Operators of shopping centres and office parks need a wheeled robot that patrols their halls and carries goods between shops, with no staff walking beside it. It shares floors, lifts and ramps with the public. On some routes it crosses open ground between buildings, in rain and on wet paving. Customers take their goods from a locked, covered hold.

Anyone nearby must be able to stop it. Staff must be able to push a dead robot aside, and it must not roll away when they let go. It must carry the operators' own lidar, which needs a clear view all round. The lidar is 103 mm across, 72 mm high and weighs 0.83 kg. Its base has a central 1/4-20 thread and two 4 mm dowel holes, 88.9 mm apart.

| Need | Target or limit |
|---|---|
| Volume | 200 a year |
| Cargo | 30 kg, at least 18 litres |
| Size, everything included | 750 long, 650 wide, 850 mm high at most |
| Mass, empty | 50 kg at most |
| Patrol speed | 1 m/s |
| Running time | 12 h between charges |
| Ramps, fully laden | 15°: climb, and hold without power |
| Manoeuvring | Turn on the spot, fully laden |
| Door sills | 20 mm |
| Accidental drop | Off a 50 mm kerb, laden, without damage |
| Climate | -10 to 40 °C, rain, wet floors |
| Emergency stop | ISO 13850, at least 600 mm above the floor |
| Build cost, without lidar | 7,000 euros |
| Tooling, in all | 60,000 euros |

## Design

## What the ramp and the kerb ask

The pieces add up to 45 kg empty, and I size for 46 with the leads, so 76 kg or 746 N laden. A 15° ramp pulls back with 193 N, and rolling adds about 14, so the wheels must push with 207 N.

For the kerb I take 2.3 kN on one side's leading wheels, about ten times their resting load. That is an estimate, still to be tested.

## Grip on a wet ramp

| Wheels | On the 15° ramp | Result |
|---|---|---|
| Two driven, with castors | Half the weight drives: friction of 0.58 needed | Slips on wet tile |
| Four driven, unsprung | 0.29, but 4.8 N m each | One wheel hangs on an uneven sill |
| Six driven | 0.29 and 3.2 N m each | Chosen, at the price of two more motors |

The wheels are 185 mm across and 210 apart. Front and middle wheels share a free bogie, pivoted midway between them. Each rear wheel trails on an 80 mm sprung arm. With the centre of mass over the middle axle, every wheel carries 124 N.

The robot steers by driving its two sides at different speeds, so it needs no steering joints.

## Motors that leave the middle free

Only 40 mm lies between the arms and the electronics bay, too little for a geared motor in line with the axle. So each wheel holds a gearless hub motor and a spring-applied brake.

| Duty | Needs | Has |
|---|---|---|
| Ramp: 207 N × 0.0925 m / 6 | 3.2 N m a wheel | 4 rated |
| Turn on the spot: 0.65 × 124 N × (4 × 210) / (6 × 260) × 0.0925 m | 4.0 N m a wheel | 4 rated, 10 peak |
| 20 mm sill: the middle wheel's own torque tips its bogie, so it bears 248 N × 105 / 153 = 170 N, × 57 mm | 9.7 N m | 10 peak |
| Parking: 193 N × 0.0925 m | 17.9 N m in all | 24 from six brakes |
| Lid lock, with 100 N on its pin and friction 0.5 on both faces of its claw | 0.3 N m | 0.9 rated |

The motor gives 0.8 N m/A, so the peak takes 12.5 A of a 15 A driver channel. A sideways push of 300 N at the tyre's foot makes 28 N m. Over bearings 36.5 mm apart that is 0.76 kN each, well within a 6202 or 6203.

The axle is fixed. A plate bears on its flat with about 7.3 kN, 4.7 mm from centre to edge, and so resists 34 N m.

## Pivots that take a blow

In the drop, the wheels' 2.3 kN acts 144.5 mm outboard of the inner bush. With the bushes 32 mm apart, the outer one carries 10.4 kN. Composite bushes suit this better than ball bearings, whose races would dent under blows and small swings.

The 20 mm shaft has a 12 mm bore, and bends with about 380 MPa at the outer bush. That calls for toughened 42CrMo4. A 5 mm bracket doubles the tray's 3 mm wall at each pivot, and holds the rubber stops.

At the rear, a laden wheel's 99 N (without its own weight) puts 124 N on the 7.7 N/mm spring. The arm then stands about 6° up, of 15° available.

## A chassis built round the battery

Twelve hours at a mean 90 W take 1,080 Wh. A pack of just that size would last only 9.6 h once it has aged to 80 % of its capacity, so this one holds 1,440 Wh: 80 cells of 5 Ah, ten in series and eight in parallel, for 36 V and 40 Ah at 6.7 kg. Rows of seven, twelve deep at a pitch of 23 mm, take 276 × 161 mm, and so fit in front of the sockets in a case of 320 × 170 × 90 mm. The pack lies lowest, in a folded tray whose bay is 230 mm wide. Loading it from above would mean stripping out the electronics, so it comes down through the floor on its own door.

## Cargo that doesn't hang on plastic

A load-bearing tub would creep under 30 kg. Instead, the cargo's floor rests on the neck's raised stage and on four posts over the cross members. Four more posts carry the ledge, with hinges, lock and lid. The tub carries nothing but two small radars.

The lidar stands on the dome's crown, above everything else. Four pillars carry it from the lid's plate, and a 1/4-20 screw and two 4 mm pins, 88.9 mm apart, fit its base. Tapered pins bring the lid back to within 0.7 mm of centre. A sprung claw latches it without power, and a servo only frees it.

## Stopping, and moving a dead robot

The stop button opens the drives' contactor and drops the brakes: 24 N m / 0.0925 m = 259 N, or 0.35 g laden. The button sits on the dome's left side, below the lidar's view and 113 mm forward of the hinges. On the dome's rear it would sink to about 550 mm as the lid opens; here it only rises. A second button frees all six brakes from a separate standby battery, but only while it is held.

## Water, heat and leads

Water that passes the ledge falls into the neck's trough and drains into the wheel wells. Foam seals close the bay. A fan draws filtered air through the rear cover, and a baffle and shroud steer most of it through the computer's fins. At 4 l/s, 55 W warms it by 12 K.

Motor leads loop in the wells and end in sealed plugs. The lid's leads cross between the hinges in a hanging bow.

## Processes for 200 robots

An injection tool for a shell of the tub's size would take most of the tooling money. Cheaper moulds, folded sheet and sawn bar come first. Castings are kept for parts needed 1,200 times a year.

| Pieces | Material | Process and what it asks |
|---|---|---|
| Tray, deck, covers, ledge | Aluminium 5052 | Laser, bending; one gauge per piece |
| Tub | HDPE | Rotomoulded shut, then routed; loose fits |
| Neck, dome | ABS, PC-ABS | Vacuum formed; draft, rounded corners |
| Bogies, rear arms | Aluminium 6061 | Milled; one profile through the thickness |
| Motor cups, covers | Aluminium A356 | Gravity die cast, seats turned |
| Axles | Steel C45 | Turned, then milled |
| Pivot shafts | 42CrMo4 | Turned, journals ground |
| Tyres | Natural rubber | Moulded 4 mm under the rim |
| Wheel caps | ASA | Injection moulded; small tool |
| Seals, baffle | Foam | Die cut; flat outlines |

Motors' stators, brakes, bearings, dampers, drivers, computer, sensors and switches are bought.

## Build and service

The tray gets its cross members, pivots and arms first, then drivers and wheels. Deck, neck, posts and tub follow. The electronics shelf goes down through the tub, and the battery comes up from below. End covers, side panels and the finished top close the robot.

A wheel comes off by four screws and one plug. The electronics shelf lifts out through the hatch; the motor drivers stay in the tray.

## Check against the brief

| Target | Verdict |
|---|---|
| Size | Met: 651 × 572 × 741 mm over screws, wheel caps and lidar, with the lid shut, against 750 × 650 × 850 |
| Mass | To be weighed: 45 kg by the pieces, 46 allowed for with the leads, of 50 at most |
| Cargo | Volume met, 21 litres where 18 are asked; 30 kg to be proved on the full load path |
| 1 m/s | Met: 103 rpm, motors reach 200 |
| 12 h | Met on paper in mild weather: 1,440 / 90 = 16.0 h when new, and 0.8 × 16.0 = 12.8 h at 80 % of the pack's capacity; to be tested in frost and on patrol, since an aged pack has only 0.8 h to spare, and must grow further if frost or a mean draw above 90 W costs more than that |
| Ramp | Torque met on average, 3.2 of 4 N m a wheel to climb and 17.9 of 24 in all to hold; to be worked out: the rear motors' share and heat, as the slope shifts load onto them; to be tested: grip on a wet ramp, and the tail at the ramp's foot, which scrapes if the rear arms reach their stops there, until it is raised as the kerb demands |
| Turn on the spot | Met up to friction 0.65; beyond that it draws on peak torque |
| Sill | To be tested: on paper 9.7 of 10 N m peak at the middle wheel, and 20.6 mm left under the tail with the rear arms on their stops; a higher tail will add room, and whether the motors bear the drivers' full 15 A, for 12 N m, has to be worked out |
| Kerb drop | Missed: the rear foot's screws stand only about 36 mm up when laden, and scrape the kerb's edge; before release the tail's underside must rise by 50 − 20.6 = 29.4 mm, to clear it on the arms' stops, plus whatever the blow squeezes their rubber further, and the fan with its hood, the charge socket and its fuse must make room; strength to be tested |
| Climate | To be tested by spray, heat and cold |
| Emergency stop | Height met: 619 mm with the lid shut, about 612 laden, and more at any other angle of the lid, over a minimum of 600; the circuit to be assessed, and reach from the robot's right, across the dome, to be tried: if people there can't get at the one button, a second must be fitted |
| Cost, tooling | Not costed; folded sheet, formed shells and unsprung bogies serve them, but before release both must be added up from quotes, against 7,000 and 60,000 euros |

Free bogies let the body pitch under hard braking as the rear springs extend. An emergency stop, at 0.35 g, stays below the 0.65 g that would tip the laden body over them. If the lock has no power, four tamper-resistant screws must come out. The lid falls shut if it is let go low in its swing. That can crush fingers: the lid's weight, 16 N at its front pin and 474 mm from the hinges, turns it with 7.6 N m, and the two hinges hold only 4. Before release stronger one-way hinges, of more than 3.8 N m each at the low end of their tolerance, must hold it at every angle. Room for thicker barrels between ledge and dome, and the hold of their screws, have still to be worked out, and shutting the lid will take a harder push. Neither change due before release is in the model yet: it still has the low tail and the hinges that let the lid fall.

design.py (build123d, millimetres) builds the pieces and their assembly, and ends with product, the parts list, where each made piece names the folder of its shop programs. Its other words: bodies: what moves as one, the first standing still; joins: how the copies of a body hold; joints: a tree, each at 0 in the pose drawn; stops: copies that meet at the end of a range; loops: pins that close a linkage; followers: pushed along until they touch; rolls: how it runs on the floor; springs: their two ends; cables: drawn only; order: each copy with the way it comes from, and how far; show: about six seconds of the product at work; along: threaded on before the wire is fixed; carries: the load of its use; yearly: how many are made in a year; spec: the ratings, loads, sizes and flows of such a product; drives: what moves each axis; tools: tool points with their payload. Part 1 of 5:

FILE: design.py
"""Six-wheeled patrol and delivery robot: hub motors on bogies and sprung arms, a cargo tub, and a lid that carries the lidar.

The front is toward -y and the robot's left toward +x. Chassis sheets and shells share the robot's origin, on the floor between the middle wheels.
"""

import functools
import math

from build123d import *


X, Y, Z = Vector(1, 0, 0), Vector(0, 1, 0), Vector(0, 0, 1)
SIDES = (1, -1)  # left, right
ENDS = (-1, 1)  # front, rear
UP = (Align.CENTER, Align.CENTER, Align.MIN)
DOWN = (Align.CENTER, Align.CENTER, Align.MAX)

# ---- Standard sizes, by thread
PITCH = {3: 0.5, 4: 0.7, 6: 1, 12: 1.75}
CLEAR = {3: 3.4, 4: 4.5, 6: 6.6}
KEY = {3: 2, 4: 2.5, 6: 4}  # across the socket of a button or countersunk head
BUTTON_HEAD = {3: (5.7, 1.65), 4: (7.6, 2.2), 6: (10.5, 3.3)}  # ISO 7380
SUNK_HEAD = {4: 8.96}  # ISO 10642
CLINCH = {3: (4.2, 6.3, 1.5), 4: (5.4, 7.9, 2)}  # hole, body, height
LOCK_NUT = {4: (7, 3.2, 5), 6: (10, 5.2, 7), 12: (18, 10.8, 14.4)}  # flats, hexagon, height
BEARINGS = {6202: (15, 21.4, 35, 11), 6203: (17, 24.4, 40, 12)}  # bore, inner ring, outside, width
THIN, THICK, HEAVY = 2, 3, 5  # sheet gauges
LEAD_IN = 0.5
EDGE_BREAK = 0.3  # on the large sheets' cut edges that a hand meets; they are drawn square
BEND = 3.5  # a cable's radius, in diameters
SEATS = {number: (bore - 0.02, outside - 0.02, width) for number, (bore, _, outside, width) in BEARINGS.items()}  # the inner ring slides on its shaft, the outer is pressed into N7; and the width

# ---- Wheels
WHEEL_D, TYRE_W = 185, 50
TRACK, AXLE_PITCH = 520, 210
AXLE_Z = WHEEL_D / 2
TYRE_SHOULDER_D, TYRE_SHOULDER_R, TYRE_WALL_D = 168, 6, 157
TYRE_GROOVES, GROOVE_W, GROOVE_DEPTH = (-14, -5, 5, 14), 2, 2
TYRE_GRIP = 4  # the bore is moulded this much under the knurled rim, and so holds over 30 N m

# Hub motor: heights run along the axle, outward from the middle of the tyre
RIM_D, RIM_W, LIP_D, LIP_T = 144, 38, 150, 3
CUP_BORE, CUP_SHOULDER_D = 131, 125
WEB_Z, WEB_T, DISH_D, DISH_R = 9, 3, 130, 3
CUP_HUB_D, CUP_HUB_TOP, CUP_RELIEF_D = 44, 23.5, 29
RIM_SCREW_R, COVER_SCREWS, CAP_SCREWS, RIM_THREAD = 68.75, 6, 3, 8
SPIGOT_D, SPIGOT_L, SPIGOT_BORE, FIELD_R = 130.9, 5, 122, 2
O_RING_BORE, O_RING_CORD, O_GROOVE_D, O_GROOVE_W = 128, 1.5, 128.5, 2
COVER_HUB_D, COVER_HUB_TOP, COVER_HUB_END, COVER_NOSE_D, COVER_RELIEF_D = 50, -12, -36.5, 46, 34
SEAL_D, SEAL_W = 30, 7
COLLAR_Z, COLLAR_D, COLLAR_L = -16, 23, 7
COVER_BEARING_Z = COLLAR_Z - BEARINGS[6203][3]
HUB_GROOVE, AXLE_GROOVE = (42.5, 1.85), (16.2, 1.1)  # DIN 472 40 and DIN 471 17: diameter, width
HUB_CLIP, AXLE_CLIP = (1.75, 3.9, 5.8, 7, 2.5), (1, 2.3, 3.8, 3.3, 1.7)  # thickness, width of the back, height of the lugs, gap, plier holes
AXLE_D, AXLE_END, AXLE_BORE, AXLE_STEP, AXLE_FLAT = 16, -102, 8, -40, 6.5
STATOR_SEAT_D, STATOR_HUB_D, STATOR_HUB_L, BOND_GAP = 20, 32, 16, 0.06
KEY_W, KEY_L, KEY_DEPTH, KEY_Z = 6, 14, 3.5, 0  # DIN 6885
LEAD_SLOT_W, LEAD_SLOT_L, LEAD_SLOT_Z, SLOT_GROMMET = 7, 15, -1.5, (4.2, 7.4, 0.8)  # the grommet: from, to, wall
MOTOR_LEAD_D, LEAD_BUSH_L = 5, 10
STATOR_D, STATOR_BORE, STACK, STACK_Z, SLOTS = 120, 74, 15, -4, 27
SLOT_ROOT_D, TOOTH_W, SHOE_T, COIL_W, COIL_END = 84, 5, 2, 9, 4
MAGNETS, MAGNET_T, MAGNET_W, MAGNET_L, AIR_GAP = 30, 2, 10, 16, 0.5
STACK_TOP, CARRIER_T, WIRE_NOTCH = STACK_Z + STACK / 2, 3, (3, 2)
ENCODER_D, ENCODER_BORE, ENCODER_T, ENCODER_RIM, ENCODER_ARC = 66, 52, 2, (72, 1.2), (15, 60)  # the rim that centres the ring: diameter, height; the board's start and sweep
HALL, HALL_SLOTS, HALL_BOARD_W, SENSOR_BOARD_T = (1.5, 4, 3), (3, 6, 9), 8, 1.2  # every third slot: 240 electrical degrees apart
HALL_R = (STATOR_D - SHOE_T) / 2
WAVE_WASHER = (15.2, 20, 0.7)  # bore, outside, working height
BRAKE_D, BRAKE_COIL_L, BRAKE_PLATE_T, BRAKE_PLATE_BORE, BRAKE_GAP, BRAKE_SLEEVE_D = 73, 9.5, 2.5, 52, 0.2, 4
BRAKE_DISC_D, BRAKE_DISC_T, BRAKE_SCREW_R, BRAKE_THREAD = 64, 2.8, 20.5, 6
BRAKE_BACK = STACK_TOP - CARRIER_T
BRAKE_FACE = BRAKE_BACK - BRAKE_COIL_L - BRAKE_PLATE_T
FLUTES, FLUTE_D, FLUTE_R, FLUTE_L, LOBE_D = 6, 6, 25.5, 4.5, 5.7  # in the cover's hub, for the brake disc's lobes
CAP_WALL, CAP_DISH_D, CAP_DISH_Z, CAP_HUB_D, CAP_HUB_Z = 2, 128, 17, 50, 26

# ---- Chassis
CHASSIS_W, CHASSIS_L, CHASSIS_Z, DECK_Z = 410, 630, 50, 190
NOSE_R, SKIRT_Z = 25, 151
COVER_TOP = 163  # an end cover drops out from behind the deck's skirt
NOSE_SCREW_Z, NOSE_SCREW_PITCH, NOSE_SCREWS = 157, 40, 10
PANEL_T, PANEL_BEAD, PANEL_EDGE_R, PANEL_FOOT_R = 3, 1, 2, 8
AXLE_SLOT_W, AXLE_SLOT_TOP = 32, 134
PANEL_X = CHASSIS_W / 2 - PANEL_T
FLANGE, RELIEF = 22, 2
COVER_Y = CHASSIS_L / 2 - THIN
COVER_FOOT_X, COVER_FOOT_Y = 100, COVER_Y - 12
PANEL_TOP_SCREWS, PANEL_TOP_Z, PANEL_LOW_Z = (-265, -105, 105, 265), 177, 68
PANEL_SCREW_HOLE = 5.5  # room for the plastic to grow in the sun
DECK_OPENING = (210, 380, 20)
DECK_SCREW_X, DECK_SCREW_Y = 138, (-110, 0, 110)
DRAIN_D, DRAIN_PITCH, END_DRAIN_PITCH = 6, (320, 110), (262, 436)  # from the neck's trough into the wells: amidships, and at each corner, so that it runs dry on any slope
# Tray: the electronics bay, with a suspension well on each side
BAY_X, TRAY_FLANGE_X, TRAY_CORNER_R = 115, 152, 20
WALL_X = BAY_X + THICK
TRAY_Z = CHASSIS_Z + THIN
FLOOR_Z = TRAY_Z + THICK
TRAY_TOP = DECK_Z - THIN
TRAY_END = COVER_Y - 2 * THIN
CROSS_W, CROSS_H, CROSS_Y, CROSS_Z = 12, 20, 149, 159
WELL_SEAL_T, WELL_SEAL_LAP, WELL_SEAL_SQUEEZE = 6, 6, 1
DOOR, DOOR_OPENING, DOOR_SCREW_X, DOOR_SCREW_Y, DOOR_END_SCREWS = (216, 372, 14), (180, 338, 6), 100, (-144, -72, 0, 72, 144), (90, 356)
FOAM_T, DOOR_SPACER = 3, (4.3, 8, 2)  # door gasket and foot seals are squeezed to 2; the spacer: bore, outside, height
DOOR_Z = TRAY_Z - DOOR_SPACER[2]
GASKET_HOLE = DOOR_SPACER[1] - 0.3  # it grips the spacer
FOOT_SEAL_H, VALVE_AT, VALVE_HOLE = 8, (70, -163), 6
MOTOR_SOCKET_Y, MOTOR_SOCKET_Z, MOTOR_SOCKET_D, MOTOR_SOCKET_FLAT, MOTOR_SOCKET_DEEP = (-235, -200, 245), 138, 16, 7, 12
MOTOR_SOCKET_FLANGE, MOTOR_SOCKET_NOSE, MOTOR_PLUG_NUT, MOTOR_PLUG_BOOT = (20, 3), 8, (20, 11), (9, 20)  # diameter and length of each
SPEAKER_AT, SPEAKER_W, SPEAKER_DEEP, SPEAKER_HOLES = (-278, 116), 52, 22, 42
VENT_L, VENT_W, VENT_PITCH, VENTS = 32, 4, 8, 5
OUTLET_AT, OUTLET_SLOT, OUTLET_SLOTS, OUTLET_FILTER = (-214, 98), (64, 5), 6, (74, 54, 6)
BAFFLE_T, BAFFLE_SQUEEZE = 6, 1
TRUNK_NOTCH, DECK_NOTCH, LANE_NOTCH = (92, 126, 138), (DECK_OPENING[0] / 2, DECK_Z - THICK, DECK_Z), (93.5, 198, 218)  # in the baffle, each x, from z, to z: for the power trunk, the deck's edge and the light leads

# ---- Suspension
PIVOT_Z, BOGIE_Y, ARM_Y = 105, -AXLE_PITCH / 2, 130
BOGIE_SWING, ARM_BUMP, ARM_DROOP = 15, 15, 7
ARM_X, ARM_W, HUB_R, PAD_H, PAD_L = 158, 32, 17.5, 22, 44
ARM_FILLET, HORN_L, HORN_R, ARM_WINDOW = 8, 64, 10, (50, 18, 48)  # the window: length, height, distance from the pivot
CLAMP_T, CLAMP_HOLES = 8, (30, 18)
HOUSING_X, HOUSING_L, HOUSING_D, HOUSING_PILOT_D = 108, 47, 38, 32
HOUSING_FLANGE_D, HOUSING_FLANGE_T, HOUSING_SCREW_R = 74, 9, 31
PIVOT_D, JOURNAL_D, PIVOT_FLOAT = 20, 19.96, 0.2  # the journal is f7
BUSH_WALL, BUSH_L, BUSH_FLANGE_D = 1.5, 16.5, 30  # a drop off a 50 mm kerb, 2.3 kN at the wheels, puts 10.4 kN on the outer bush, which bears 42 at rest and 17 swinging
V_RING, V_RING_GRIP, THRUST_WASHER = (32, 4, 4.7, 6), 0.8, (20.2, 44, 1.5)  # VA 32: seat, section, width of the body, fitted width
SHAFT_HEAD_D, SHAFT_HEAD_T, SHAFT_PRESS, SHAFT_THREAD, SHAFT_THREAD_L, SHAFT_BORE = 26, 3, 0.04, 12, 19, (12, 70)
WASHER = (13, BUSH_FLANGE_D, 3)
BRACKET_W, BRACKET_Z, BRACKET_TOP, BRACKET_NOTCH, BRACKET_R, BRACKET_BEND = 130, 58, 153, 56, 8, 7.5
WALL_STUD_Y, WALL_STUD_Z = (28, 52), 67  # to each side of a pivot: they tie the bracket's foot to the wall where the floor stiffens it
BUFFER_D, BUFFER_H, BUFFER_THREAD, BUFFER_Y, BUFFER_SQUEEZE = 20, 15, 6, 50, 2  # the squeeze at the end of a swing under load
DAMPER_L, DAMPER_EYE_D, DAMPER_EYE_W, DAMPER_D, DAMPER_TUBE, DAMPER_ROD_D = 110, 15, 9.8, 16, 60, 6
DAMPER_IN, DAMPER_OUT, DAMPER_SEAT_D, DAMPER_SEAT, SPRING_L = 23, 10, 25, 15, 73  # the buffer would be squeezed to half before the piston bottoms
SPRING_WIRE, SPRING_D, SPRING_COILS = 2.8, 21.5, 8  # 7.7 N/mm, 9 mm of preload: the arm stands at -0.8 degrees empty and at 6 with 30 kg
SHOULDER_D, SHOULDER_L, SHOULDER_THREAD = 8, 10, 11  # ISO 7379
DAMPER_POST_D = 18
DAMPER_Y, DAMPER_Z = ARM_Y - DAMPER_L, PIVOT_Z + HORN_L
DAMPER_X = ARM_X - SHOULDER_L / 2
AXLE_DROP = PIVOT_Z - AXLE_Z
WELL_X = ARM_X - BEND * MOTOR_LEAD_D  # the motor leads' loops lie in this plane
SHOULDER_X, V_RING_X = HOUSING_X - BUSH_WALL - PIVOT_FLOAT, ARM_X - THRUST_WASHER[2] - V_RING[3]
SHAFT_SHOULDER = SHOULDER_X - ARM_X - ARM_W

# ---- In the bay
BATTERY, BATTERY_STEP = (170, 320, 90), (100, 34, 48)  # the sockets stand in the step, so that their plugs pass the door's opening
CRADLE_LIP, CRADLE_SIDE_L, CRADLE_END_W = 24, 150, 100
CRADLE_WINDOW = (110, 250, 15)
PAD_SIZE = (160, CROSS_W, 10)  # squeezed to 7
DRIVER, DRIVER_HOLES, FRONT_DRIVER_AT, REAR_DRIVER_Y = (80, 106, 30), (66, 92), (48, -237), 224
CONTACTOR, CONTACTOR_HOLES, CONTACTOR_AT = (36, 62, 48), 44, (86, 218)
FUSE, FUSE_HOLES, FUSE_AT = (28, 66, 26), 50, (-86, 218)
TAP_FUSE, TAP_FUSE_HOLES, TAP_FUSE_AT = (26, 30, 11), 16, (212, 150)  # on the left wall, above the contactor
STANDBY, STANDBY_HOLES, STANDBY_LUG, STANDBY_AT = (54, 70, 30), 80, (12, 9), (-279, 124)  # on the left wall, across from the speaker; the lugs: width, thickness
SHELF, SHELF_SCREW_X, SHELF_WINDOW = (180, 330), 81, (110, 70, 10)
SHELF_Z = CROSS_Z + CROSS_H / 2
SHELF_POST_FLATS, SHELF_POST_L, SHELF_POST_THREAD = 7, 60, 8
COMPUTER, COMPUTER_HOLES, COMPUTER_Y = (120, 110, 48), (100, 70), 100
FIN_GAP, FIN_PITCH, FIN_GAPS, FIN_H = 5, 8, 13, 12
SHROUD_W, SHROUD_WALL, SHROUD_PLAY, SHROUD_SKIRT, SHROUD_NOTCH = 179, 2, 0.3, 10, (5.5, 9, 18)  # the notch for leads in each edge: depth, from and to over the shelf
SHROUD_FOOT, SHROUD_SCREW_X = (12, 16, 3), 73
SHROUD_Y = COMPUTER_Y - COMPUTER[1] / 2 - SHROUD_PLAY  # the back of its wall
ROUTER, ROUTER_HOLES, ROUTER_Y = (100, 64, 26), 80, -6
BOARD, BOARD_HOLES, BOARD_Y, STANDOFF_L = (144, 106, 1.6), (134, 96), -105, 10
BOARD_Z = SHELF_Z + STANDOFF_L
FAN, FAN_T, FAN_HOLES, FAN_BORE, FAN_HUB, FAN_BLADES, FAN_AT = 80, 25, 71.5, 76.4, 35, 7, (-55, 108)
GRILLE_SLOT_W, GRILLE_PITCH, GRILLE_SLOTS = 8, 10.5, (34, 62, 72, 76, 72, 62, 34)
HOOD_W, HOOD_DEEP, HOOD_WALL, HOOD_HOLES, HOOD_EAR_D, HOOD_DRAIN = 84, 18, 2, 98, 12, (8, 3)
SLAT_T, SLAT_EDGE, SLAT_PITCH, SLATS, FAN_FILTER_T, FAN_FILTER_R = 1.6, 1, 12, 7, 8, 25
HOOD_INSIDE = HOOD_W - 2 * HOOD_WALL
HOOD_GASKET, HOOD_GASKET_T, HOOD_SEAT = (112, 86, 12), 1.5, 1.2  # the seat: the gasket's thickness under the hood
PANEL_HOLE, PANEL_NOTCH, SWITCH_AT = 22.3, (3.2, 12.95, 1.3), (22, 120)  # IEC 60947-5-1; the notch: width, reach from the middle, corner
CHARGE_HOLE, CHARGE_AT, CHARGE_COLLAR = 16.2, (22, 84), (21, 4)
BOARD_FUSE_HOLE, BOARD_FUSE_AT, CHARGE_FUSE_AT, BOARD_FUSE_DEEP = 12.3, (62, 120), (62, 84), 30
STOP_DEEP, CHARGE_DEEP, UNIT_THREAD, SOCKET_H, SOCKET_Z = 40, 16, 7, 6, 12

# ---- Body: tub, neck, light strip and ledge all follow one outline, each at its own inset
TUB_W, TUB_L, TUB_R, TUB_SIDE_BULGE, TUB_END_BULGE = 386, 550, 95, 11, 19
TUB_Z, TUB_TOP, TUB_BELLY_Z = 231, 507, 445
TUB_FOOT_INSET, TUB_FOOT_R, TUB_TOP_INSET, TUB_TOP_R = 7, 6, 7, 8
TUB_WALL, TUB_MOUTH_INSET, TUB_FLOOR_INSET = 3, 31, 68
REBATE_INSET, REBATE_R, REBATE_Z = 16, 1.5, 494  # the ledge lies in it, flush with the rim, with room for the moulding's 1 % and its shrinking in frost
NECK_INSET, NECK_DRAFT, NECK_R = 13, 5, 6
NECK_WALL, NECK_STAGE_INSET = 3, 73
SERVICE_OPENING, SERVICE_PLATE = (188, 340, 8), (214, 372, 16)
LIGHT_Z, LIGHT_H, LIGHT_T, LIGHT_END_Y = 209, 15, 8, -140
LEDGE_INSET, LEDGE_Z = 20.5, TUB_TOP
LEDGE_UNDER = LEDGE_Z - THICK
POST_AT, POST_FLATS, POST_HOLE, POST_THREAD = (139, 200), 12, 16, 15
HATCH, LINER_WALL, LINER_DRAFT, LINER_PLAY, LINER_DIMPLE = (266, 384, 58), 12, 1.5, 1.5, (10, 3)
LINER_Z = TUB_Z + THIN
GRIP, GRIP_DROP = (80, 22, 7), 26  # finger pockets in the liner's end walls
SEAL_LAND, SEAL_WIDTH, SEAL_H = 1, 4, 6  # very soft foam, 5 kPa when squeezed to 4 under the lid
GASKET_W, GASKET_H = 9, 15  # squeezed to 10 under the ledge
RADAR, RADAR_HOLES, RADAR_Y = (60, 16, 50), 44, 252  # behind the tub's end walls, which let their waves through
HARNESS_HOLE, RISER_Y, CROSSING_Y = 20, 228, 222
FRONT_LEADS = [(-5, -2.5, 3), (0, -6, 3), (4, 4, 3)]  # x, y and diameter in a riser: lid sensor, light, lock
LID_LEADS, RADAR_LEAD = [(-4, -4, 4), (-4, 4, 3), (4, 4, 3), (4, -4, 5)], (0, 0, 3)  # USB, aerial, stop button, lidar
COUPLER, COUPLER_AT, COUPLER_HOLES, COUPLER_PITCH = (50, 36, 16), (-81, 216), [(-12, 13), (12, 13)], (12, 18)  # joins the lid's leads to the body's under the ledge
GROMMETS, LEAD_GRIP = {"Ledge grommet": (THICK, []), "Lid grommet": (THIN, LID_LEADS)}, 0.4  # groove and leads; each hole is so much smaller than its lead
GLAND_THREAD, GLAND_THREAD_L, GLAND_HOLE, GLAND_FLATS, GLAND_H, GLAND_BORE, GLAND_NUT = 25, 12, 25.5, 30, 13, 18, (32, 5)  # the nut: flats, height
RISER_LEADS, RISER_GROMMET_D, RISER_GROMMET_L = {"Front grommet": [*FRONT_LEADS, RADAR_LEAD], "Rear grommet": [*LID_LEADS, RADAR_LEAD]}, 19.5, 10  # squeezed to the gland's bore
LIGHT_LEAD_HOLE, LIGHT_TAPE = 5, 0.18

# ---- Lid. Rows of the dome: height, width, length, fullness (2 is an ellipse)
DOME_ROWS = [(511.5, 322, 490, 3.2), (545, 313, 474, 3.15), (575, 298, 450, 3.1), (602, 277, 418, 3), (625, 250, 378, 2.9), (644, 215, 326, 2.7), (657, 176, 262, 2.5), (663, 140, 196, 2.25), (665, 108, 120, 2)]
DOME_WALL, DOME_STEPS_UP, OVAL_POINTS = 3, 20, 48
LID_Z, DOME_TOP = 511, DOME_ROWS[-1][0]
WINDOW, WINDOW_Z = (36, 9), 570
WINDOW_WALLS = {"end": (227.4, 24.5), "side": (150.5, 16.5)}  # the dome's skin at the windows: distance from the middle, lean
STOP_AT, STOP_TILT = (126.4, 130, 602), (14.8, -58.7, 0)  # on the dome's left side, square to the skin: the head is 619 above the floor, rises with the lid and stays inside the tub's outline
RELEASE_AT, RELEASE_TILT = (-50, 212.7, 592), (56, 15.5, 0)  # the button that frees the brakes, on the dome's rear
RELEASE_HEAD, RELEASE_KEY, RELEASE_DEEP = (25, 2.2), (17, 2.5), 30  # diameter and height of each
STOP_RING_D, STOP_WASHER_D, STOP_RUBBER_T, STOP_SAG = 45, 30, 1.5, (0.4, 1.4)  # the sag: how far the skin falls away at the hole and at the ring's edge
LIDAR_D, LIDAR_H, LIDAR_BASE_H, LIDAR_CAP_H, LIDAR_WINDOW_D = 103, 72, 10, 22, 102
LIDAR_SCREW, LIDAR_DOWELS, LIDAR_DOWEL_D, LIDAR_PLUG_Y, LIDAR_PLUG_HOLE = 6.35, 88.9, 4, 30, 14  # 1/4-20 and two dowels
SENSOR_BASE_D, SENSOR_BASE_T, DOWEL_SEAT_D = 98, 4, 3.97
LIDAR_DOWEL_L, DIAMOND_D, DIAMOND_LAND, DIAMOND_W = 8, 3.96, 1, 3.2  # the diamond pin's head: over its lands, their width, and across its relieved sides
PILLAR_FLATS, PILLAR_SQUARE, PILLAR_THREAD = 10, 50, 12
LID_PLATE_GAP = 1.2
LUG_W, LUG_H, LUG_OUT, LUG_IN, INSERT_D, INSERT_L = 20, 14, 8.5, 7, 5, 8
LUGS = {"End lug": (11.5, [(22, -232.8, -89), (22, 232.8, 89)]), "Side lug": (7, [(146.1, -100, -5.5), (146.1, 100, 5.5)])}  # lean; x, y and heading of those on the left
CAMERA, LENS_D, LENS_L, LENS_TIP, CAMERA_HOLES = (38, 38, 12), 14, 16, (3, 7), 28  # the lens' cone: diameter at the tip, length
CAMERA_SETBACK, CAMERA_Z = 33, WINDOW_Z + 1  # the tip is close behind the window, so the view reaches 36 degrees down
CAMERA_BRACKET_W, CAMERA_FOOT_HOLES, CAMERA_FOOT = 40, 24, 13
IMU, IMU_HOLES = (36, 24, 12), 26
ANTENNA_D, ANTENNA_H, ANTENNA_Y = 60, 16, -100
HUB, HUB_HOLES, HUB_Y = (80, 30, 14), 64, 100
HINGE_X, HINGE_Y, HINGE_RISE, HINGE_D, LID_SWING = 60, 252, 5.5, 10, 75
HINGE_LEAF_W, HINGE_LEAF_L, HINGE_LEAF_T, HINGE_HOLES = 30, 42, 3.5, ((8, 32), (22, 32))
STAY_X, STAY_R, STAY_W, STAY_FOOT, STAY_STUD_X, STAY_SLOT, BUMPER_D, BUMPER_L = 150, 190, 22, 30, (126, 139), (7, 30), 12, 4
STAY_Y, HINGE_Z = HINGE_Y - STAY_R, LEDGE_Z + HINGE_RISE
LOCK_Y, SIDE_PIN_AT = -222, (150, -60)
PIN_D, PIN_SEAT_D, PIN_HOLE, PIN_NECK_D, PIN_NECK_L, PIN_L, PIN_TIP, PIN_THREAD = 10, 13, 11.4, 5, 4, 20, (3, 8), 5  # the tip: diameter, length of the cone
CLAW_L, CLAW_SWING, CLAW_HUB_D, CLAW_NOSE, CLAW_TAIL, CLAW_ARM = 16, 15, 14, (22, 7.4), (50, 8), (11, 8)  # length and width of nose, tail and spring arm
CLAW_EDGE, CLAW_PLAY, LATCH_PLAY = 2.6, 0.2, 0.5  # the working edges beside the line from pin to servo; play under the ledge and over the pin's head
CLAW_PIVOT_D, CLAW_PIVOT_HEAD, CLAW_PIVOT_THREAD = 7, (11, 3), 5
ANCHOR_D, ANCHOR_NECK, LEDGE_PIN_L, CLAW_PIN_L = 3, (1.5, 1, 1.5), 12, 8  # DIN 1469; the neck: diameter, width, distance from the end
CLAW_SPRING_WIRE, CLAW_SPRING_D, CLAW_SPRING_COILS, CLAW_SPRING_SPAN = 0.5, 4, 22, 27  # 0.39 N/mm, stretched from 18.5 to 28.5: 3.9 N
CLAW_Z = LEDGE_UNDER - CLAW_PLAY - THICK
PIN_NECK_Z = LID_Z - CLAW_Z + LATCH_PLAY - PIN_NECK_L
ANCHOR_Z = CLAW_Z + THICK - CLAW_PIN_L
SERVO, SERVO_AXIS, SERVO_EARS, SERVO_HOLES, SERVO_RISE, SERVO_HORN = (40.4, 20, 36.7), 10.1, 54.5, (49.5, 10), 10, 17
SERVO_EAR_T, SERVO_HORN_D, HORN_X, PEG_R, LOCK_SWING = 2.5, 20, 54, 7, 110
SERVO_Z = CLAW_Z - LATCH_PLAY - SERVO_HORN
SERVO_X = HORN_X + SERVO_AXIS - SERVO[0] / 2
LOCK_SPAN, LOCK_W, LOCK_FOOT = (-18, 78), 30, 10
LID_SENSOR, LID_SENSOR_X = (20, 14, 6), -76
EJECTOR_X, EJECTOR_D, EJECTOR_L, EJECTOR_STROKE, EJECTOR_SPARE, EJECTOR_GUIDE, EJECTOR_PIN_D, EJECTOR_PISTON = -50, 12, 54, 14, 2, 6, 6, (9, 4)


# ---- Where things sit. A fastener's place is the middle of the face that it bears on, with z out of the work


def at(point, way, across=None):
    return Location(Plane(origin=point, z_dir=way, x_dir=across))


def beneath(places, depth):
    """The places on the far face of what is so thick, looking the other way."""
    return [place * Location((0, 0, -depth), (180, 0, 0)) for place in places]


def corners(width, length):
    return [(i * width / 2, j * length / 2) for i in SIDES for j in ENDS]


def ring_of(count, radius, start=0):
    return [(radius * math.cos(a), radius * math.sin(a)) for a in (math.radians(start + 360 * k / count) for k in range(count))]


def flat_at(points, z, way):
    return [at((x, y, z), way) for x, y in points]


def outboard(side, x, y, z):
    """z runs outward along an axle or pivot, y upward."""
    return at((side * x, y, z), side * X, side * Y)


WHEELS = [outboard(side, TRACK / 2, k * AXLE_PITCH, AXLE_Z) for side in SIDES for k in (-1, 0, 1)]
PIVOTS = [outboard(side, 0, y, PIVOT_Z) for side in SIDES for y in (BOGIE_Y, ARM_Y)]
COVER_SCREW_AT = flat_at(ring_of(COVER_SCREWS, RIM_SCREW_R), -RIM_W / 2 - LIP_T, -Z)
CAP_SCREW_AT = flat_at(ring_of(CAP_SCREWS, RIM_SCREW_R, 90), RIM_W / 2 + LIP_T + CAP_WALL, Z)
CLAMP_AT = at((0, -AXLE_FLAT, AXLE_END + ARM_W / 2), -Y, X)
CLAMP_SCREW_AT = flat_at(corners(*CLAMP_HOLES), CLAMP_T, Z)
BRAKE_HOLES, FLUTE_AT = ring_of(3, BRAKE_SCREW_R), ring_of(FLUTES, FLUTE_R)
HALL_ANGLES = [360 * (slot + 0.5) / SLOTS for slot in HALL_SLOTS]
HALL_AT = [Rot(Z=angle) * Pos(HALL_R, 0, STACK_TOP - STACK + HALL[2]) for angle in HALL_ANGLES]
HOUSING_HOLES = ring_of(4, HOUSING_SCREW_R, 45)
HOUSING_SCREW_AT = [pivot * place for pivot in PIVOTS for place in flat_at(HOUSING_HOLES, BAY_X, -Z)]
WALL_STUD_HOLES = [(end * y, WALL_STUD_Z - PIVOT_Z) for end in ENDS for y in WALL_STUD_Y]
WALL_STUD_AT, WALL_NUT_AT = ([pivot * place for pivot in PIVOTS for place in flat_at(WALL_STUD_HOLES, x, Z)] for x in (BAY_X, WALL_X + HEAVY))
BUFFER_AT = [at((k * BUFFER_Y, BRACKET_TOP - HEAVY - PIVOT_Z, ARM_X + ARM_W / 2), -Y) for k in ENDS]
DAMPERS = [at((side * DAMPER_X, DAMPER_Y, DAMPER_Z), Y, X) for side in SIDES]
DAMPER_POST_SCREW_AT = [at((side * BAY_X, DAMPER_Y, DAMPER_Z), -side * X) for side in SIDES]
CROSS_SCREW_AT = [at((side * WALL_X, end * CROSS_Y, CROSS_Z), side * X) for end in ENDS for side in SIDES]
MOTOR_SOCKET_AT = [at((side * WALL_X, y, MOTOR_SOCKET_Z), side * X, way * Y) for side in SIDES for y, way in zip(MOTOR_SOCKET_Y, (-1, 1, 1))]  # x is the way that the lead leaves its plug
SPEAKER_PLACE, OUTLETS = outboard(-1, BAY_X, *SPEAKER_AT), [outboard(side, BAY_X, *OUTLET_AT) for side in SIDES]
BAFFLE_PLACE = at((0, SHROUD_Y + (BAFFLE_T - SHROUD_WALL) / 2, 0), -Y, X)
TAP_FUSE_PLACE, STANDBY_PLACE = (at((BAY_X, *spot), -X, Y) for spot in (TAP_FUSE_AT, STANDBY_AT))
TAP_FUSE_THREADS, STANDBY_THREADS = ([(0, end * pitch / 2) for end in ENDS] for pitch in (TAP_FUSE_HOLES, STANDBY_HOLES))
WALL_SCREW_AT = [case * place for case, threads in ((TAP_FUSE_PLACE, TAP_FUSE_THREADS), (STANDBY_PLACE, STANDBY_THREADS)) for place in flat_at(threads, -THICK, -Z)]
SPEAKER_SCREW_AT = [SPEAKER_PLACE * place for place in flat_at(corners(SPEAKER_HOLES, SPEAKER_HOLES), THICK, Z)]
POST_HOLES, END_DRAINS = corners(2 * POST_AT[0], 2 * POST_AT[1]), corners(*END_DRAIN_PITCH)
DRAINS = corners(*DRAIN_PITCH) + END_DRAINS
STUD_AT = flat_at(POST_HOLES, TRAY_TOP - THICK, Z)
DECK_HOLES = [(side * DECK_SCREW_X, y) for side in SIDES for y in DECK_SCREW_Y]
COVER_FOOT_HOLES = [(side * COVER_FOOT_X, end * COVER_FOOT_Y) for end in ENDS for side in SIDES]
NOSE_X = [(k - (NOSE_SCREWS - 1) / 2) * NOSE_SCREW_PITCH for k in range(NOSE_SCREWS)]
NOSE_SCREW_AT = {end: [at((x, end * CHASSIS_L / 2, NOSE_SCREW_Z), end * Y) for x in NOSE_X[:: 1 if end < 0 else 3]] for end in ENDS}
PANEL_TOP_AT = [at((side * CHASSIS_W / 2, y, PANEL_TOP_Z), side * X) for side in SIDES for y in PANEL_TOP_SCREWS]
PANEL_LOW_AT = [at((side * CHASSIS_W / 2, end * COVER_FOOT_Y, PANEL_LOW_Z), side * X) for end in ENDS for side in SIDES]
DOOR_HOLES = [(side * DOOR_SCREW_X, y) for side in SIDES for y in DOOR_SCREW_Y] + corners(*DOOR_END_SCREWS)
BATTERY_PLACE = Pos(Z=DOOR_Z + THIN)
WELL_SEALS = [at((side * (WALL_X + WELL_SEAL_T / 2) - end * WELL_SEAL_T / 2, 0, 0), end * X, end * Y) for side in SIDES for end in ENDS]
DRIVERS = [*(Pos(side * FRONT_DRIVER_AT[0], FRONT_DRIVER_AT[1], FLOOR_Z) for side in SIDES), Location((0, REAR_DRIVER_Y, FLOOR_Z), 90)]
DRIVER_SCREW_AT = [driver * place for driver in DRIVERS for place in flat_at(corners(*DRIVER_HOLES), -THICK, -Z)]
SWITCHGEAR_SCREW_AT = flat_at([(x, y + end * pitch / 2) for (x, y), pitch in ((CONTACTOR_AT, CONTACTOR_HOLES), (FUSE_AT, FUSE_HOLES)) for end in ENDS], TRAY_Z, -Z)
SHELF_HOLES = corners(2 * SHELF_SCREW_X, 2 * CROSS_Y)
UNIT_HOLES = [(x, y + COMPUTER_Y) for x, y in corners(*COMPUTER_HOLES)] + [(side * ROUTER_HOLES / 2, ROUTER_Y) for side in SIDES]
SHROUD_HOLES = [(side * SHROUD_SCREW_X, SHROUD_Y + SHROUD_FOOT[1] / 2) for side in SIDES]
STANDOFF_HOLES = [(x, y + BOARD_Y) for x, y in corners(*BOARD_HOLES)]
FAN_PLACE, SWITCH_PLACE, CHARGE_PLACE, *FUSE_PLACES = (at((x, COVER_Y, z), Y, -X) for x, z in (FAN_AT, SWITCH_AT, CHARGE_AT, BOARD_FUSE_AT, CHARGE_FUSE_AT))
HOOD_EARS = [(side * HOOD_HOLES / 2, 0) for side in SIDES]
HOOD_SCREW_AT, HOOD_NUT_AT = ([FAN_PLACE * place for place in flat_at(HOOD_EARS, z, way)] for z, way in ((HOOD_SEAT + HOOD_DEEP, Z), (-THIN, -Z)))
STOP_PLACE, RELEASE_PLACE = (Pos(spot) * Rot(*tilt).inverse() for spot, tilt in ((STOP_AT, STOP_TILT), (RELEASE_AT, RELEASE_TILT)))
STOP_COLLAR, RELEASE_COLLAR = (place * Pos(Z=STOP_RUBBER_T - STOP_SAG[0]) for place in (STOP_PLACE, RELEASE_PLACE))
STOP_INSIDE, RELEASE_INSIDE = beneath([STOP_PLACE, RELEASE_PLACE], DOME_WALL + STOP_SAG[0])
RADARS = [Location((0, end * RADAR_Y, TUB_Z + TUB_WALL), 90 - 90 * end) for end in ENDS]  # each looks along its y
RADAR_THREADS = [(side * RADAR_HOLES / 2, 0) for side in SIDES]
RADAR_SCREW_AT = [radar * place for radar in RADARS for place in flat_at(RADAR_THREADS, -TUB_WALL, -Z)]
COUPLER_PLACE, LID_SENSOR_PLACE = (at((x, y, LEDGE_UNDER), -Z, X) for x, y in (COUPLER_AT, (LID_SENSOR_X, LOCK_Y)))
COUPLER_SCREW_AT = [COUPLER_PLACE * place for place in flat_at(COUPLER_HOLES, -THICK, -Z)]
FAN_SCREW_AT = [FAN_PLACE * Pos(x, y) for x, y in corners(FAN_HOLES, FAN_HOLES)]
LOOKS = [(-Y, "end"), (X, "side"), (Y, "end"), (-X, "side")]
WINDOW_AT = [at(way * WINDOW_WALLS[wall][0] + Z * WINDOW_Z, way, Z.cross(way)) * Rot(X=-WINDOW_WALLS[wall][1]) for way, wall in LOOKS]
CAMERAS = [at(way * (WINDOW_WALLS[wall][0] - CAMERA_SETBACK) + Z * CAMERA_Z, way, Z.cross(way)) for way, wall in LOOKS]
CAMERA_SCREW_AT = flat_at(corners(CAMERA_HOLES, CAMERA_HOLES)[::3], -THIN, -Z)
CAMERA_FOOT_AT = [at((side * CAMERA_FOOT_HOLES / 2, LID_Z - CAMERA_Z, -CAMERA_FOOT), -Y) for side in SIDES]
LUG_AT = {name: [Location((side * x, y, LID_Z + THIN), 90 + side * (heading - 90)) for x, y, heading in places for side in SIDES] for name, (_, places) in LUGS.items()}
LUG_SCREW_AT = beneath(LUG_AT["End lug"] + LUG_AT["Side lug"], THIN)
PILLAR_HOLES = corners(PILLAR_SQUARE, PILLAR_SQUARE)
DOWEL_HOLES = [(side * LIDAR_DOWELS / 2, 0) for side in SIDES]
HUB_SCREW_HOLES = [(side * HUB_HOLES / 2, HUB_Y) for side in SIDES]
IMU_SCREW_HOLES = [(side * IMU_HOLES / 2, 0) for side in SIDES]
PIN_HOLES = [(0, LOCK_Y), *((side * SIDE_PIN_AT[0], SIDE_PIN_AT[1]) for side in SIDES)]
HINGES = [Pos(side * HINGE_X, HINGE_Y, HINGE_Z) for side in SIDES]
STAY_ANGLE = LID_SWING + math.degrees(math.asin((HINGE_Z - LEDGE_UNDER + BUMPER_D / 2) / STAY_R))  # the bumper meets the ledge when the lid is open
BUMPER_AT = [Location((side * (STAY_X + THICK), HINGE_Y, HINGE_Z), (STAY_ANGLE, 0, 0)) * at((0, -STAY_R, 0), side * X) for side in SIDES]
STAY_HOLES = [(side * x, STAY_Y) for side in SIDES for x in STAY_STUD_X]
FIXED_LEAF_HOLES, MOVING_LEAF_HOLES = ([(side * HINGE_X + leaf * x, HINGE_Y - y) for side in SIDES for x, y in HINGE_HOLES] for leaf in SIDES)
LOCK_FOOT_HOLES = [(x + end * LOCK_FOOT, LOCK_Y) for x, end in zip(LOCK_SPAN, ENDS)]
SERVO_SCREW_HOLES = [(SERVO_X + x, LOCK_Y + y) for x, y in corners(*SERVO_HOLES)]
PEG_AT = ring_of(1, PEG_R, -LOCK_SWING / 2)
LEDGE_PINS = [(CLAW_L - CLAW_SPRING_SPAN, LOCK_Y - CLAW_ARM[0]), (2 * CLAW_L, LOCK_Y - CLAW_EDGE - ANCHOR_D / 2)]  # the spring's anchor and the claw's stop
CLAW_PLACE, SERVO_PLACE, EJECTOR_PLACE = Pos(CLAW_L, LOCK_Y, CLAW_Z), Pos(HORN_X, LOCK_Y, SERVO_Z), Pos(EJECTOR_X, LOCK_Y, LEDGE_Z)
CLAW_SPRING_PLACE = at((*LEDGE_PINS[0], ANCHOR_Z + ANCHOR_NECK[2]), X, Y)
LOCK_NUT_HOLES = [*LOCK_FOOT_HOLES, (CLAW_L, LOCK_Y)]
RISERS = [(0, end * RISER_Y) for end in ENDS]  # through deck, neck and tub: the leads of light and lock in front, the lid's harness behind
GLANDS = flat_at(RISERS, DECK_Z + NECK_WALL, Z)
LIGHT_LEAD_AT = at((0, NECK_INSET + NECK_WALL - TUB_L / 2, LIGHT_Z + LIGHT_H / 2), -Y)
BATTERY_SOCKETS = [Pos(x, (BATTERY[1] - BATTERY_STEP[1]) / 2, BATTERY[2] - BATTERY_STEP[2]) for x in (-30, 0, 30)]  # plus, minus, charge and data
DRIVER_SOCKETS = flat_at(corners(44, 76), DRIVER[2], Z)
CONTACTOR_SOCKETS = flat_at([(0, -9), (0, 9)], CONTACTOR[2], Z) + [Pos(0, 24, 10)]
FUSE_SOCKETS = flat_at([(0, -22), (0, 22)], FUSE[2], Z)
TAP_FUSE_SOCKETS, STANDBY_SOCKET = [at((side * TAP_FUSE[0] / 4, TAP_FUSE[1] / 2, TAP_FUSE[2] / 2), Y, X) for side in ENDS], Pos(0, -STANDBY[1] / 4, STANDBY[2])
COMPUTER_SOCKETS = [at((-COMPUTER[0] / 2, y, SOCKET_Z), -X, Y) for y in (-39, -13, 13, 39)] + [at((0, COMPUTER[1] / 2, SOCKET_Z), Y, X)]  # Ethernet, supply, serial, sound, USB
ROUTER_SOCKETS = [at((x, y, SOCKET_Z), X * x, Y) for x, y in corners(ROUTER[0], 28)]  # antenna, lidar, supply, computer
HUB_SOCKETS = [at((x, end * HUB[1] / 2, HUB[2] / 2), end * Y, X) for end, row in zip(ENDS, ((-27, -9, 9, 27), (-27, 9))) for x in row]
IMU_SOCKET = at((0, IMU[1] / 2, IMU[2] / 2), Y, X)
RADAR_SOCKET, SERVO_SOCKET, LID_SENSOR_SOCKET = at((0, -RADAR[1] / 2, RADAR[2] / 2), -Y, X), at((0, 0, SERVO_RISE - SERVO[2]), -Z, X), Pos(Z=LID_SENSOR[2])
COUPLER_SOCKETS = [[Location(((1.5 - k) * COUPLER_PITCH[0], end * COUPLER_PITCH[1] / 2, COUPLER[2]), 90) for k in range(len(LID_LEADS))] for end in ENDS]  # the lid's row, the body's row
BOARD_PLUGS = {"supply": (64, 30), "stop": (64, 14), "contactor": (64, -2), "battery": (64, -18), "router": (-64, 35), "computer": (-64, 21), "serial": (-64, 6), "fan": (-64, -7), "rear CAN": (-64, -20),
               "rear radar": (-64, -36), "standby": (54, 19), "front CAN": (-30, -46), "lid sensor": (-15, -46), "front radar": (0, -46), "lock": (15, -46), "light": (28, -46)}


# ---- Sketches and features that several pieces use


def half_section(outline):
    """The half section of a round piece about z, from corners (diameter, height) or (diameter, height, chamfer)."""
    spots, points = [Vector(c[0] / 2, c[1]) for c in outline], []
    for k, corner in enumerate(outline):
        neighbours = (spots[k - 1], spots[(k + 1) % len(spots)])
        points += [spots[k] + (p - spots[k]).normalized() * corner[2] for p in neighbours] if len(corner) > 2 else [spots[k]]
    with BuildSketch(Plane.XZ, mode=Mode.PRIVATE) as section:
        with BuildLine():
            Polyline(*points, close=True)
        make_face()
    return section.sketch


def folded(plane, line, thickness, radius=None):
    """The section of a sheet that lies on the left of a line, bent at each corner with that inner radius (one thickness if none is given)."""
    points = [Vector(p) for p in line]
    ways = [(b - a).normalized() for a, b in zip(points, points[1:])]
    turns = list(zip(ways[:1] + ways, ways + ways[-1:]))
    others = [p + Z.cross(a + b) * (thickness / (1 + a.dot(b))) for p, (a, b) in zip(points, turns)]
    with BuildSketch(plane, mode=Mode.PRIVATE) as section:
        with BuildLine():
            Polyline(*points, *reversed(others), close=True)
        make_face()
        for point, other, (a, b) in list(zip(points, others, turns))[1:-1]:
            for corner, more in zip((other, point) if a.cross(b).Z > 0 else (point, other), (0, thickness)):
                fillet(section.vertices().sort_by_distance(corner)[0], (radius or thickness) + more)
    return section.sketch


def holes(places, d, depth=2 * THICK):
    with Locations(*places):
        Hole(d / 2, depth)


def tapped_holes(places, size, thread):
    """Blind threads, drilled three pitches deeper."""
    holes(places, size, thread)
    holes(places, size - PITCH[size], thread + 3 * PITCH[size])


def switch_hole(place):
    """The hole for a 22 mm control, with the notch that keeps it from turning."""
    with BuildSketch(place, mode=Mode.PRIVATE) as outline:
        Circle(PANEL_HOLE / 2)
        RectangleRounded(*PANEL_NOTCH, align=(Align.CENTER, Align.MIN))
    extrude(outline.sketch, 2 * THICK, both=True, mode=Mode.SUBTRACT)


def foam_cut(outline, thickness):
    """A flat piece from corners (x, y, radius)."""
    with BuildPart() as piece:
        with BuildSketch() as sketch:
            with BuildLine():
                Polyline(*[corner[:2] for corner in outline], close=True)
            make_face()
            for x, y, radius in outline:
                if radius:
                    fillet(sketch.vertices().sort_by_distance((x, y, 0))[0], radius)
        extrude(amount=thickness, dir=Z)
    return piece.part


@functools.cache
def plan(inset=0):
    """The body's outline from above: four shallow arcs and four round corners."""
    x, y = TUB_W / 2 - TUB_SIDE_BULGE, TUB_L / 2 - TUB_END_BULGE
    with BuildSketch(mode=Mode.PRIVATE) as outline:
        Rectangle(2 * TUB_W, 2 * TUB_L)
        for start, reach, half_chord, bulge in ((0, TUB_W / 2, y, TUB_SIDE_BULGE), (90, TUB_L / 2, x, TUB_END_BULGE)):
            radius = (half_chord**2 + bulge**2) / (2 * bulge)
            for angle in (start, start + 180):
                with PolarLocations(radius - reach, 1, angle):
                    Circle(radius - inset, mode=Mode.INTERSECT)
        fillet(outline.vertices(), TUB_R - inset)
    return outline.sketch


def slab(inset, bottom, top):
    return Solid.extrude(plan(inset).face().moved(Pos(Z=bottom)), Z * (top - bottom))


def round_the_plan(section):
    """A section, drawn as (distance outward, height), carried all round the body's outline."""
    parts = []
    for arc in plan().edges():
        centre, start, end = arc.arc_center, arc @ 0, arc @ 1
        start = start if (start - centre).cross(end - centre).Z > 0 else end
        out = (start - centre).normalized()
        parts.append(Solid.revolve(Plane(start, out, out.cross(Z)) * section.face(), math.degrees(arc.length / arc.radius), Axis(centre, Z)))
    return parts[0].fuse(*parts[1:]).clean()


def oval(z, width, length, fullness):
    """Points round one row of the dome."""
    reach = [(abs(c) ** fullness + abs(s) ** fullness) ** (-1 / fullness) for c, s in ring_of(OVAL_POINTS, 1)]
    return [Vector(width / 2 * r * c, length / 2 * r * s, z) for r, (c, s) in zip(reach, ring_of(OVAL_POINTS, 1))]


def closed_spline(points):
    return Wire([Edge.make_spline(points, periodic=True, parameters=list(range(len(points) + 1)))])

# ---- Wheel and hub motor


def make_tyre():
    """Solid tyre with a round crown and four grooves, stretched onto the motor's cup between two lips; drawn as moulded, not as stretched"""
    bore, bead, side = (RIM_D - TYRE_GRIP) / 2, RIM_W / 2, TYRE_W / 2
    with BuildPart() as tyre:
        with BuildSketch(Plane.XZ) as section:
            with BuildLine():
                wall = [(bore, bead), (LIP_D / 2 + LEAD_IN, bead), (TYRE_WALL_D / 2, side), (TYRE_SHOULDER_D / 2, side)]
                Polyline(*[(r, -z) for r, z in reversed(wall)], *wall)
                crown = ThreePointArc((TYRE_SHOULDER_D / 2, side), (WHEEL_D / 2, 0), (TYRE_SHOULDER_D / 2, -side))
            make_face()
            fillet(section.vertices().group_by(Axis.X)[-1], TYRE_SHOULDER_R)
            for z in TYRE_GROOVES:
                with Locations((crown.arc_center.X + math.sqrt(crown.radius**2 - z**2), z)):
                    SlotOverall(2 * GROOVE_DEPTH, GROOVE_W, mode=Mode.SUBTRACT)
        revolve(axis=Axis.Z)
    return tyre.part


def make_motor_cup():
    """The motor's turning cup and the wheel's rim, which is knurled under the tyre: it holds the magnet ring, the encoder ring and the outer bearing, each in a turned seat."""
    _, seat, width = SEATS[6202]
    mouth, face, shoulder, dish = -RIM_W / 2, RIM_W / 2 + LIP_T, STACK_Z + MAGNET_L / 2, WEB_Z + WEB_T
    rim, crest = ENCODER_RIM[0], WEB_Z - ENCODER_RIM[1]
    ring_seat = [(rim + 2, WEB_Z), (rim, crest), (ENCODER_D + BOND_GAP, crest, 0.3), (ENCODER_D + BOND_GAP, WEB_Z)]
    inside = [(CUP_BORE, mouth, LEAD_IN), (CUP_BORE, shoulder), (CUP_SHOULDER_D, shoulder), (CUP_SHOULDER_D - 1, WEB_Z), *ring_seat, (seat, WEB_Z, LEAD_IN), (seat, WEB_Z + width),
              (CUP_RELIEF_D, WEB_Z + width), (CUP_RELIEF_D, WEB_Z + width + 1), (0, WEB_Z + width + 1)]
    outside = [(0, CUP_HUB_TOP), (CUP_HUB_D - 2, CUP_HUB_TOP), (CUP_HUB_D, dish), (DISH_D, dish), (DISH_D + 2, face), (LIP_D, face), (LIP_D, RIM_W / 2), (RIM_D, RIM_W / 2), (RIM_D, mouth, LEAD_IN)]
    with BuildPart() as cup:
        revolve(half_section(inside + outside), Axis.Z)
        fillet(cup.edges().filter_by(GeomType.CIRCLE).filter_by_position(Axis.Z, dish, dish), DISH_R)
        fillet(cup.edges().filter_by(GeomType.CIRCLE).filter_by_position(Axis.Z, WEB_Z, WEB_Z).sort_by(SortBy.RADIUS)[-1], FIELD_R)
        tapped_holes([place * Pos(Z=-LIP_T) for place in COVER_SCREW_AT], 3, RIM_THREAD)
        tapped_holes([place * Pos(Z=-CAP_WALL) for place in CAP_SCREW_AT], 3, RIM_THREAD)
    return cup.part


def make_motor_cover():
    """Closes the cup on the inboard side, with the inner bearing, the lip seal and the O-ring's groove. The bearing lies between a shoulder and a circlip. The fluted hub turns the brake disc, and its countersinks gather the disc's lobes."""
    seat = SEATS[6203][1]
    face, back, floor, (groove, slot) = -RIM_W / 2, -RIM_W / 2 - LIP_T, COVER_BEARING_Z, HUB_GROOVE
    spigot = [(LIP_D, back), (LIP_D, face), (O_GROOVE_D, face), (O_GROOVE_D, face + O_GROOVE_W), (SPIGOT_D, face + O_GROOVE_W), (SPIGOT_D, face + SPIGOT_L, LEAD_IN), (SPIGOT_BORE + 1, face + SPIGOT_L), (SPIGOT_BORE, face)]
    hub = [(COVER_HUB_D, face), (COVER_HUB_D - 1, COVER_HUB_TOP, LEAD_IN), (seat, COVER_HUB_TOP, LEAD_IN), (seat, COLLAR_Z + slot), (groove, COLLAR_Z + slot), (groove, COLLAR_Z), (seat, COLLAR_Z),
           (seat, floor), (COVER_RELIEF_D, floor), (COVER_RELIEF_D, floor - 1), (SEAL_D, floor - 1, LEAD_IN), (SEAL_D, COVER_HUB_END, LEAD_IN), (COVER_NOSE_D, COVER_HUB_END), (COVER_NOSE_D + 1, back)]
    with BuildPart() as cover:
        revolve(half_section(spigot + hub), Axis.Z)
        fillet(cover.edges().filter_by(GeomType.CIRCLE).filter_by_position(Axis.Z, face, face).sort_by(SortBy.RADIUS)[:2], FIELD_R)
        fillet(cover.edges().filter_by(GeomType.CIRCLE).filter_by_position(Axis.Z, back, back).sort_by(SortBy.RADIUS)[0], FIELD_R)
        holes(COVER_SCREW_AT, CLEAR[3], LIP_T)
        with Locations(*flat_at(FLUTE_AT, COVER_HUB_TOP, Z)):
            CounterSinkHole(FLUTE_D / 2, FLUTE_D / 2 + LEAD_IN, FLUTE_L, counter_sink_angle=90)
    return cover.part


def make_axle():
    """Fixed hollow axle: a flat for the clamp, a key for the stator, and a slot where the lead leaves the bore. Both bearings slide on, so no press goes through the balls or over the seal's track.
    The 6203 lies between the collar and a circlip, and holds the wheel both ways; the 6202 floats."""
    inner, (outer, _, width) = SEATS[6203][0], SEATS[6202]
    tip, shoulder, (root, slot) = WEB_Z + width - LEAD_IN, WEB_Z - WAVE_WASHER[2], AXLE_GROOVE
    groove = [(inner, COVER_BEARING_Z - slot), (root, COVER_BEARING_Z - slot), (root, COVER_BEARING_Z), (inner, COVER_BEARING_Z)]
    with BuildPart() as axle:
        revolve(half_section([(AXLE_BORE, AXLE_END), (AXLE_D, AXLE_END, LEAD_IN), (AXLE_D, AXLE_STEP - 2), (inner, AXLE_STEP), *groove, (inner, COLLAR_Z), (COLLAR_D, COLLAR_Z), (COLLAR_D, COLLAR_Z + COLLAR_L),
                              (STATOR_SEAT_D - BOND_GAP, COLLAR_Z + COLLAR_L), (STATOR_SEAT_D - BOND_GAP, shoulder, LEAD_IN), (outer, shoulder), (outer, tip, LEAD_IN), (AXLE_BORE, tip)]), Axis.Z)
        with Locations(CLAMP_AT):
            Box(AXLE_D, ARM_W, AXLE_D, align=UP, mode=Mode.SUBTRACT)
        with BuildSketch(Plane.XZ.offset(STATOR_SEAT_D / 2 - KEY_DEPTH)):
            with Locations((0, KEY_Z)):
                SlotOverall(KEY_L, KEY_W, rotation=90)
        extrude(amount=COLLAR_D, mode=Mode.SUBTRACT)
        with BuildSketch(Plane.XZ):
            with Locations((0, LEAD_SLOT_Z)):
                SlotOverall(LEAD_SLOT_L, LEAD_SLOT_W, rotation=90)
        extrude(amount=-COLLAR_D, mode=Mode.SUBTRACT)
    return axle.part


def cap_line():
    """The wheel cap's outer face as (radius, height), from the rim to the middle."""
    top = RIM_W / 2 + LIP_T + CAP_WALL
    return [(LIP_D / 2, top), (CAP_DISH_D / 2, top), (CAP_HUB_D / 2 + 6, CAP_DISH_Z), (CAP_HUB_D / 2, CAP_HUB_Z), (0, CAP_HUB_Z)]


def make_wheel_cap():
    """Plain dished cap over the wheel's outer face."""
    with BuildPart() as cap:
        revolve(folded(Plane.XZ, cap_line(), CAP_WALL, 1), Axis.Z)
        holes(CAP_SCREW_AT, CLEAR[3])
    return cap.part


def make_stator_core():
    """Laminated teeth on a keyed carrier, with a channel for the lead behind the brake and three pockets for the Hall sensors."""
    with BuildPart() as core:
        with BuildSketch(Plane.XY.offset(STACK_TOP)):
            Circle(STATOR_D / 2)
            Circle(STATOR_D / 2 - SHOE_T, mode=Mode.SUBTRACT)
            with PolarLocations(STATOR_D / 2, SLOTS, 180 / SLOTS):
                Rectangle(3 * SHOE_T, 2, mode=Mode.SUBTRACT)
            with PolarLocations(STATOR_BORE / 2, SLOTS):
                Rectangle((STATOR_D - STATOR_BORE - SHOE_T) / 2, TOOTH_W, align=(Align.MIN, Align.CENTER))
            Circle(SLOT_ROOT_D / 2)
            Circle(STATOR_BORE / 2, mode=Mode.SUBTRACT)
        extrude(amount=-STACK)
        with Locations((0, 0, STACK_TOP)):
            Cylinder(STATOR_BORE / 2 + 1, CARRIER_T, align=DOWN)
        with Locations((0, 0, COLLAR_Z + COLLAR_L)):
            Cylinder(STATOR_HUB_D / 2, STATOR_HUB_L, align=UP)
            Hole(STATOR_SEAT_D / 2, STATOR_HUB_L)
        holes(flat_at(BRAKE_HOLES, STACK_TOP, Z), CLEAR[3])
        Box(KEY_W, STATOR_SEAT_D / 2 - KEY_DEPTH + KEY_W + 0.3, RIM_W, align=(Align.CENTER, Align.MAX, Align.CENTER), mode=Mode.SUBTRACT)
        with Locations((0, 0, BRAKE_BACK - CARRIER_T)):
            Box(LEAD_SLOT_W, STATOR_BORE / 2 - LEAD_IN, RIM_W, align=(Align.CENTER, Align.MIN, Align.MIN), mode=Mode.SUBTRACT)
        with Locations((0, STATOR_BORE / 2, 0)):
            Box(WIRE_NOTCH[0], 2 * WIRE_NOTCH[1], RIM_W, mode=Mode.SUBTRACT)
        with Locations(*HALL_AT):
            Box(2 * SHOE_T, HALL[1] + 0.2, HALL[2], align=DOWN, mode=Mode.SUBTRACT)
    return core.part


def make_stator_winding():
    """A coil on each tooth, and the ring of wires that links them."""
    root, length = SLOT_ROOT_D / 2 + 0.5, (STATOR_D - SLOT_ROOT_D) / 2 - SHOE_T - 1
    with BuildPart() as winding:
        with BuildSketch(*[Rot(Z=360 * k / SLOTS) * at((root, 0, STACK_Z), X, Y) for k in range(SLOTS)]):
            RectangleRounded(COIL_W, STACK + 2 * COIL_END, COIL_END - 1)
            Rectangle(TOOTH_W, STACK, mode=Mode.SUBTRACT)
        extrude(amount=length)
        with BuildSketch(Plane.XY.offset(STACK_Z - STACK / 2 - 1)):
            Circle(root + 2)
            Circle(root - 2, mode=Mode.SUBTRACT)
        extrude(amount=-2)
    return winding.part


def make_magnet_ring():
    """Steel ring lined with flat magnets, bonded into the cup."""
    face = STATOR_D / 2 + AIR_GAP
    with BuildPart() as ring:
        with BuildSketch(Plane.XY.offset(STACK_Z)):
            Circle((CUP_BORE - BOND_GAP) / 2)
            Circle(face + MAGNET_T, mode=Mode.SUBTRACT)
            with PolarLocations(face, MAGNETS):
                Rectangle(MAGNET_T + 0.5, MAGNET_W, align=(Align.MIN, Align.CENTER))
        extrude(amount=MAGNET_L / 2, both=True)
    return ring.part


def make_encoder_head():
    """Sector board with the read head, 1 mm from the encoder ring."""
    inner, outer, sweep = ENCODER_BORE - 4, STATOR_BORE + 4, ENCODER_ARC[1]
    with BuildPart() as head:
        revolve(half_section([(inner, 0), (outer, 0), (outer, SENSOR_BOARD_T), (inner, SENSOR_BOARD_T)]), Axis.Z, sweep)
        with PolarLocations((ENCODER_D + ENCODER_BORE) / 4, 1, sweep / 2):
            Box(6, 8, 2.5, align=UP)
    return head.part


def make_hall_board():
    """Arc board on the coils' ends. Its three Hall latches stand in the slot openings, 0.75 from the magnets."""
    back, outer, margin = STACK_TOP - STACK - COIL_END, 2 * HALL_R + HALL[0] + 0.2, 4
    section = half_section([(outer - 2 * HALL_BOARD_W, back), (outer, back), (outer, back - SENSOR_BOARD_T), (outer - 2 * HALL_BOARD_W, back - SENSOR_BOARD_T)])
    with BuildPart() as board:
        revolve(section.rotate(Axis.Z, HALL_ANGLES[0] - margin), Axis.Z, HALL_ANGLES[-1] - HALL_ANGLES[0] + 2 * margin)
        with Locations(*HALL_AT):
            Box(*HALL[:2], HALL[2] + COIL_END, align=DOWN)
    return board.part
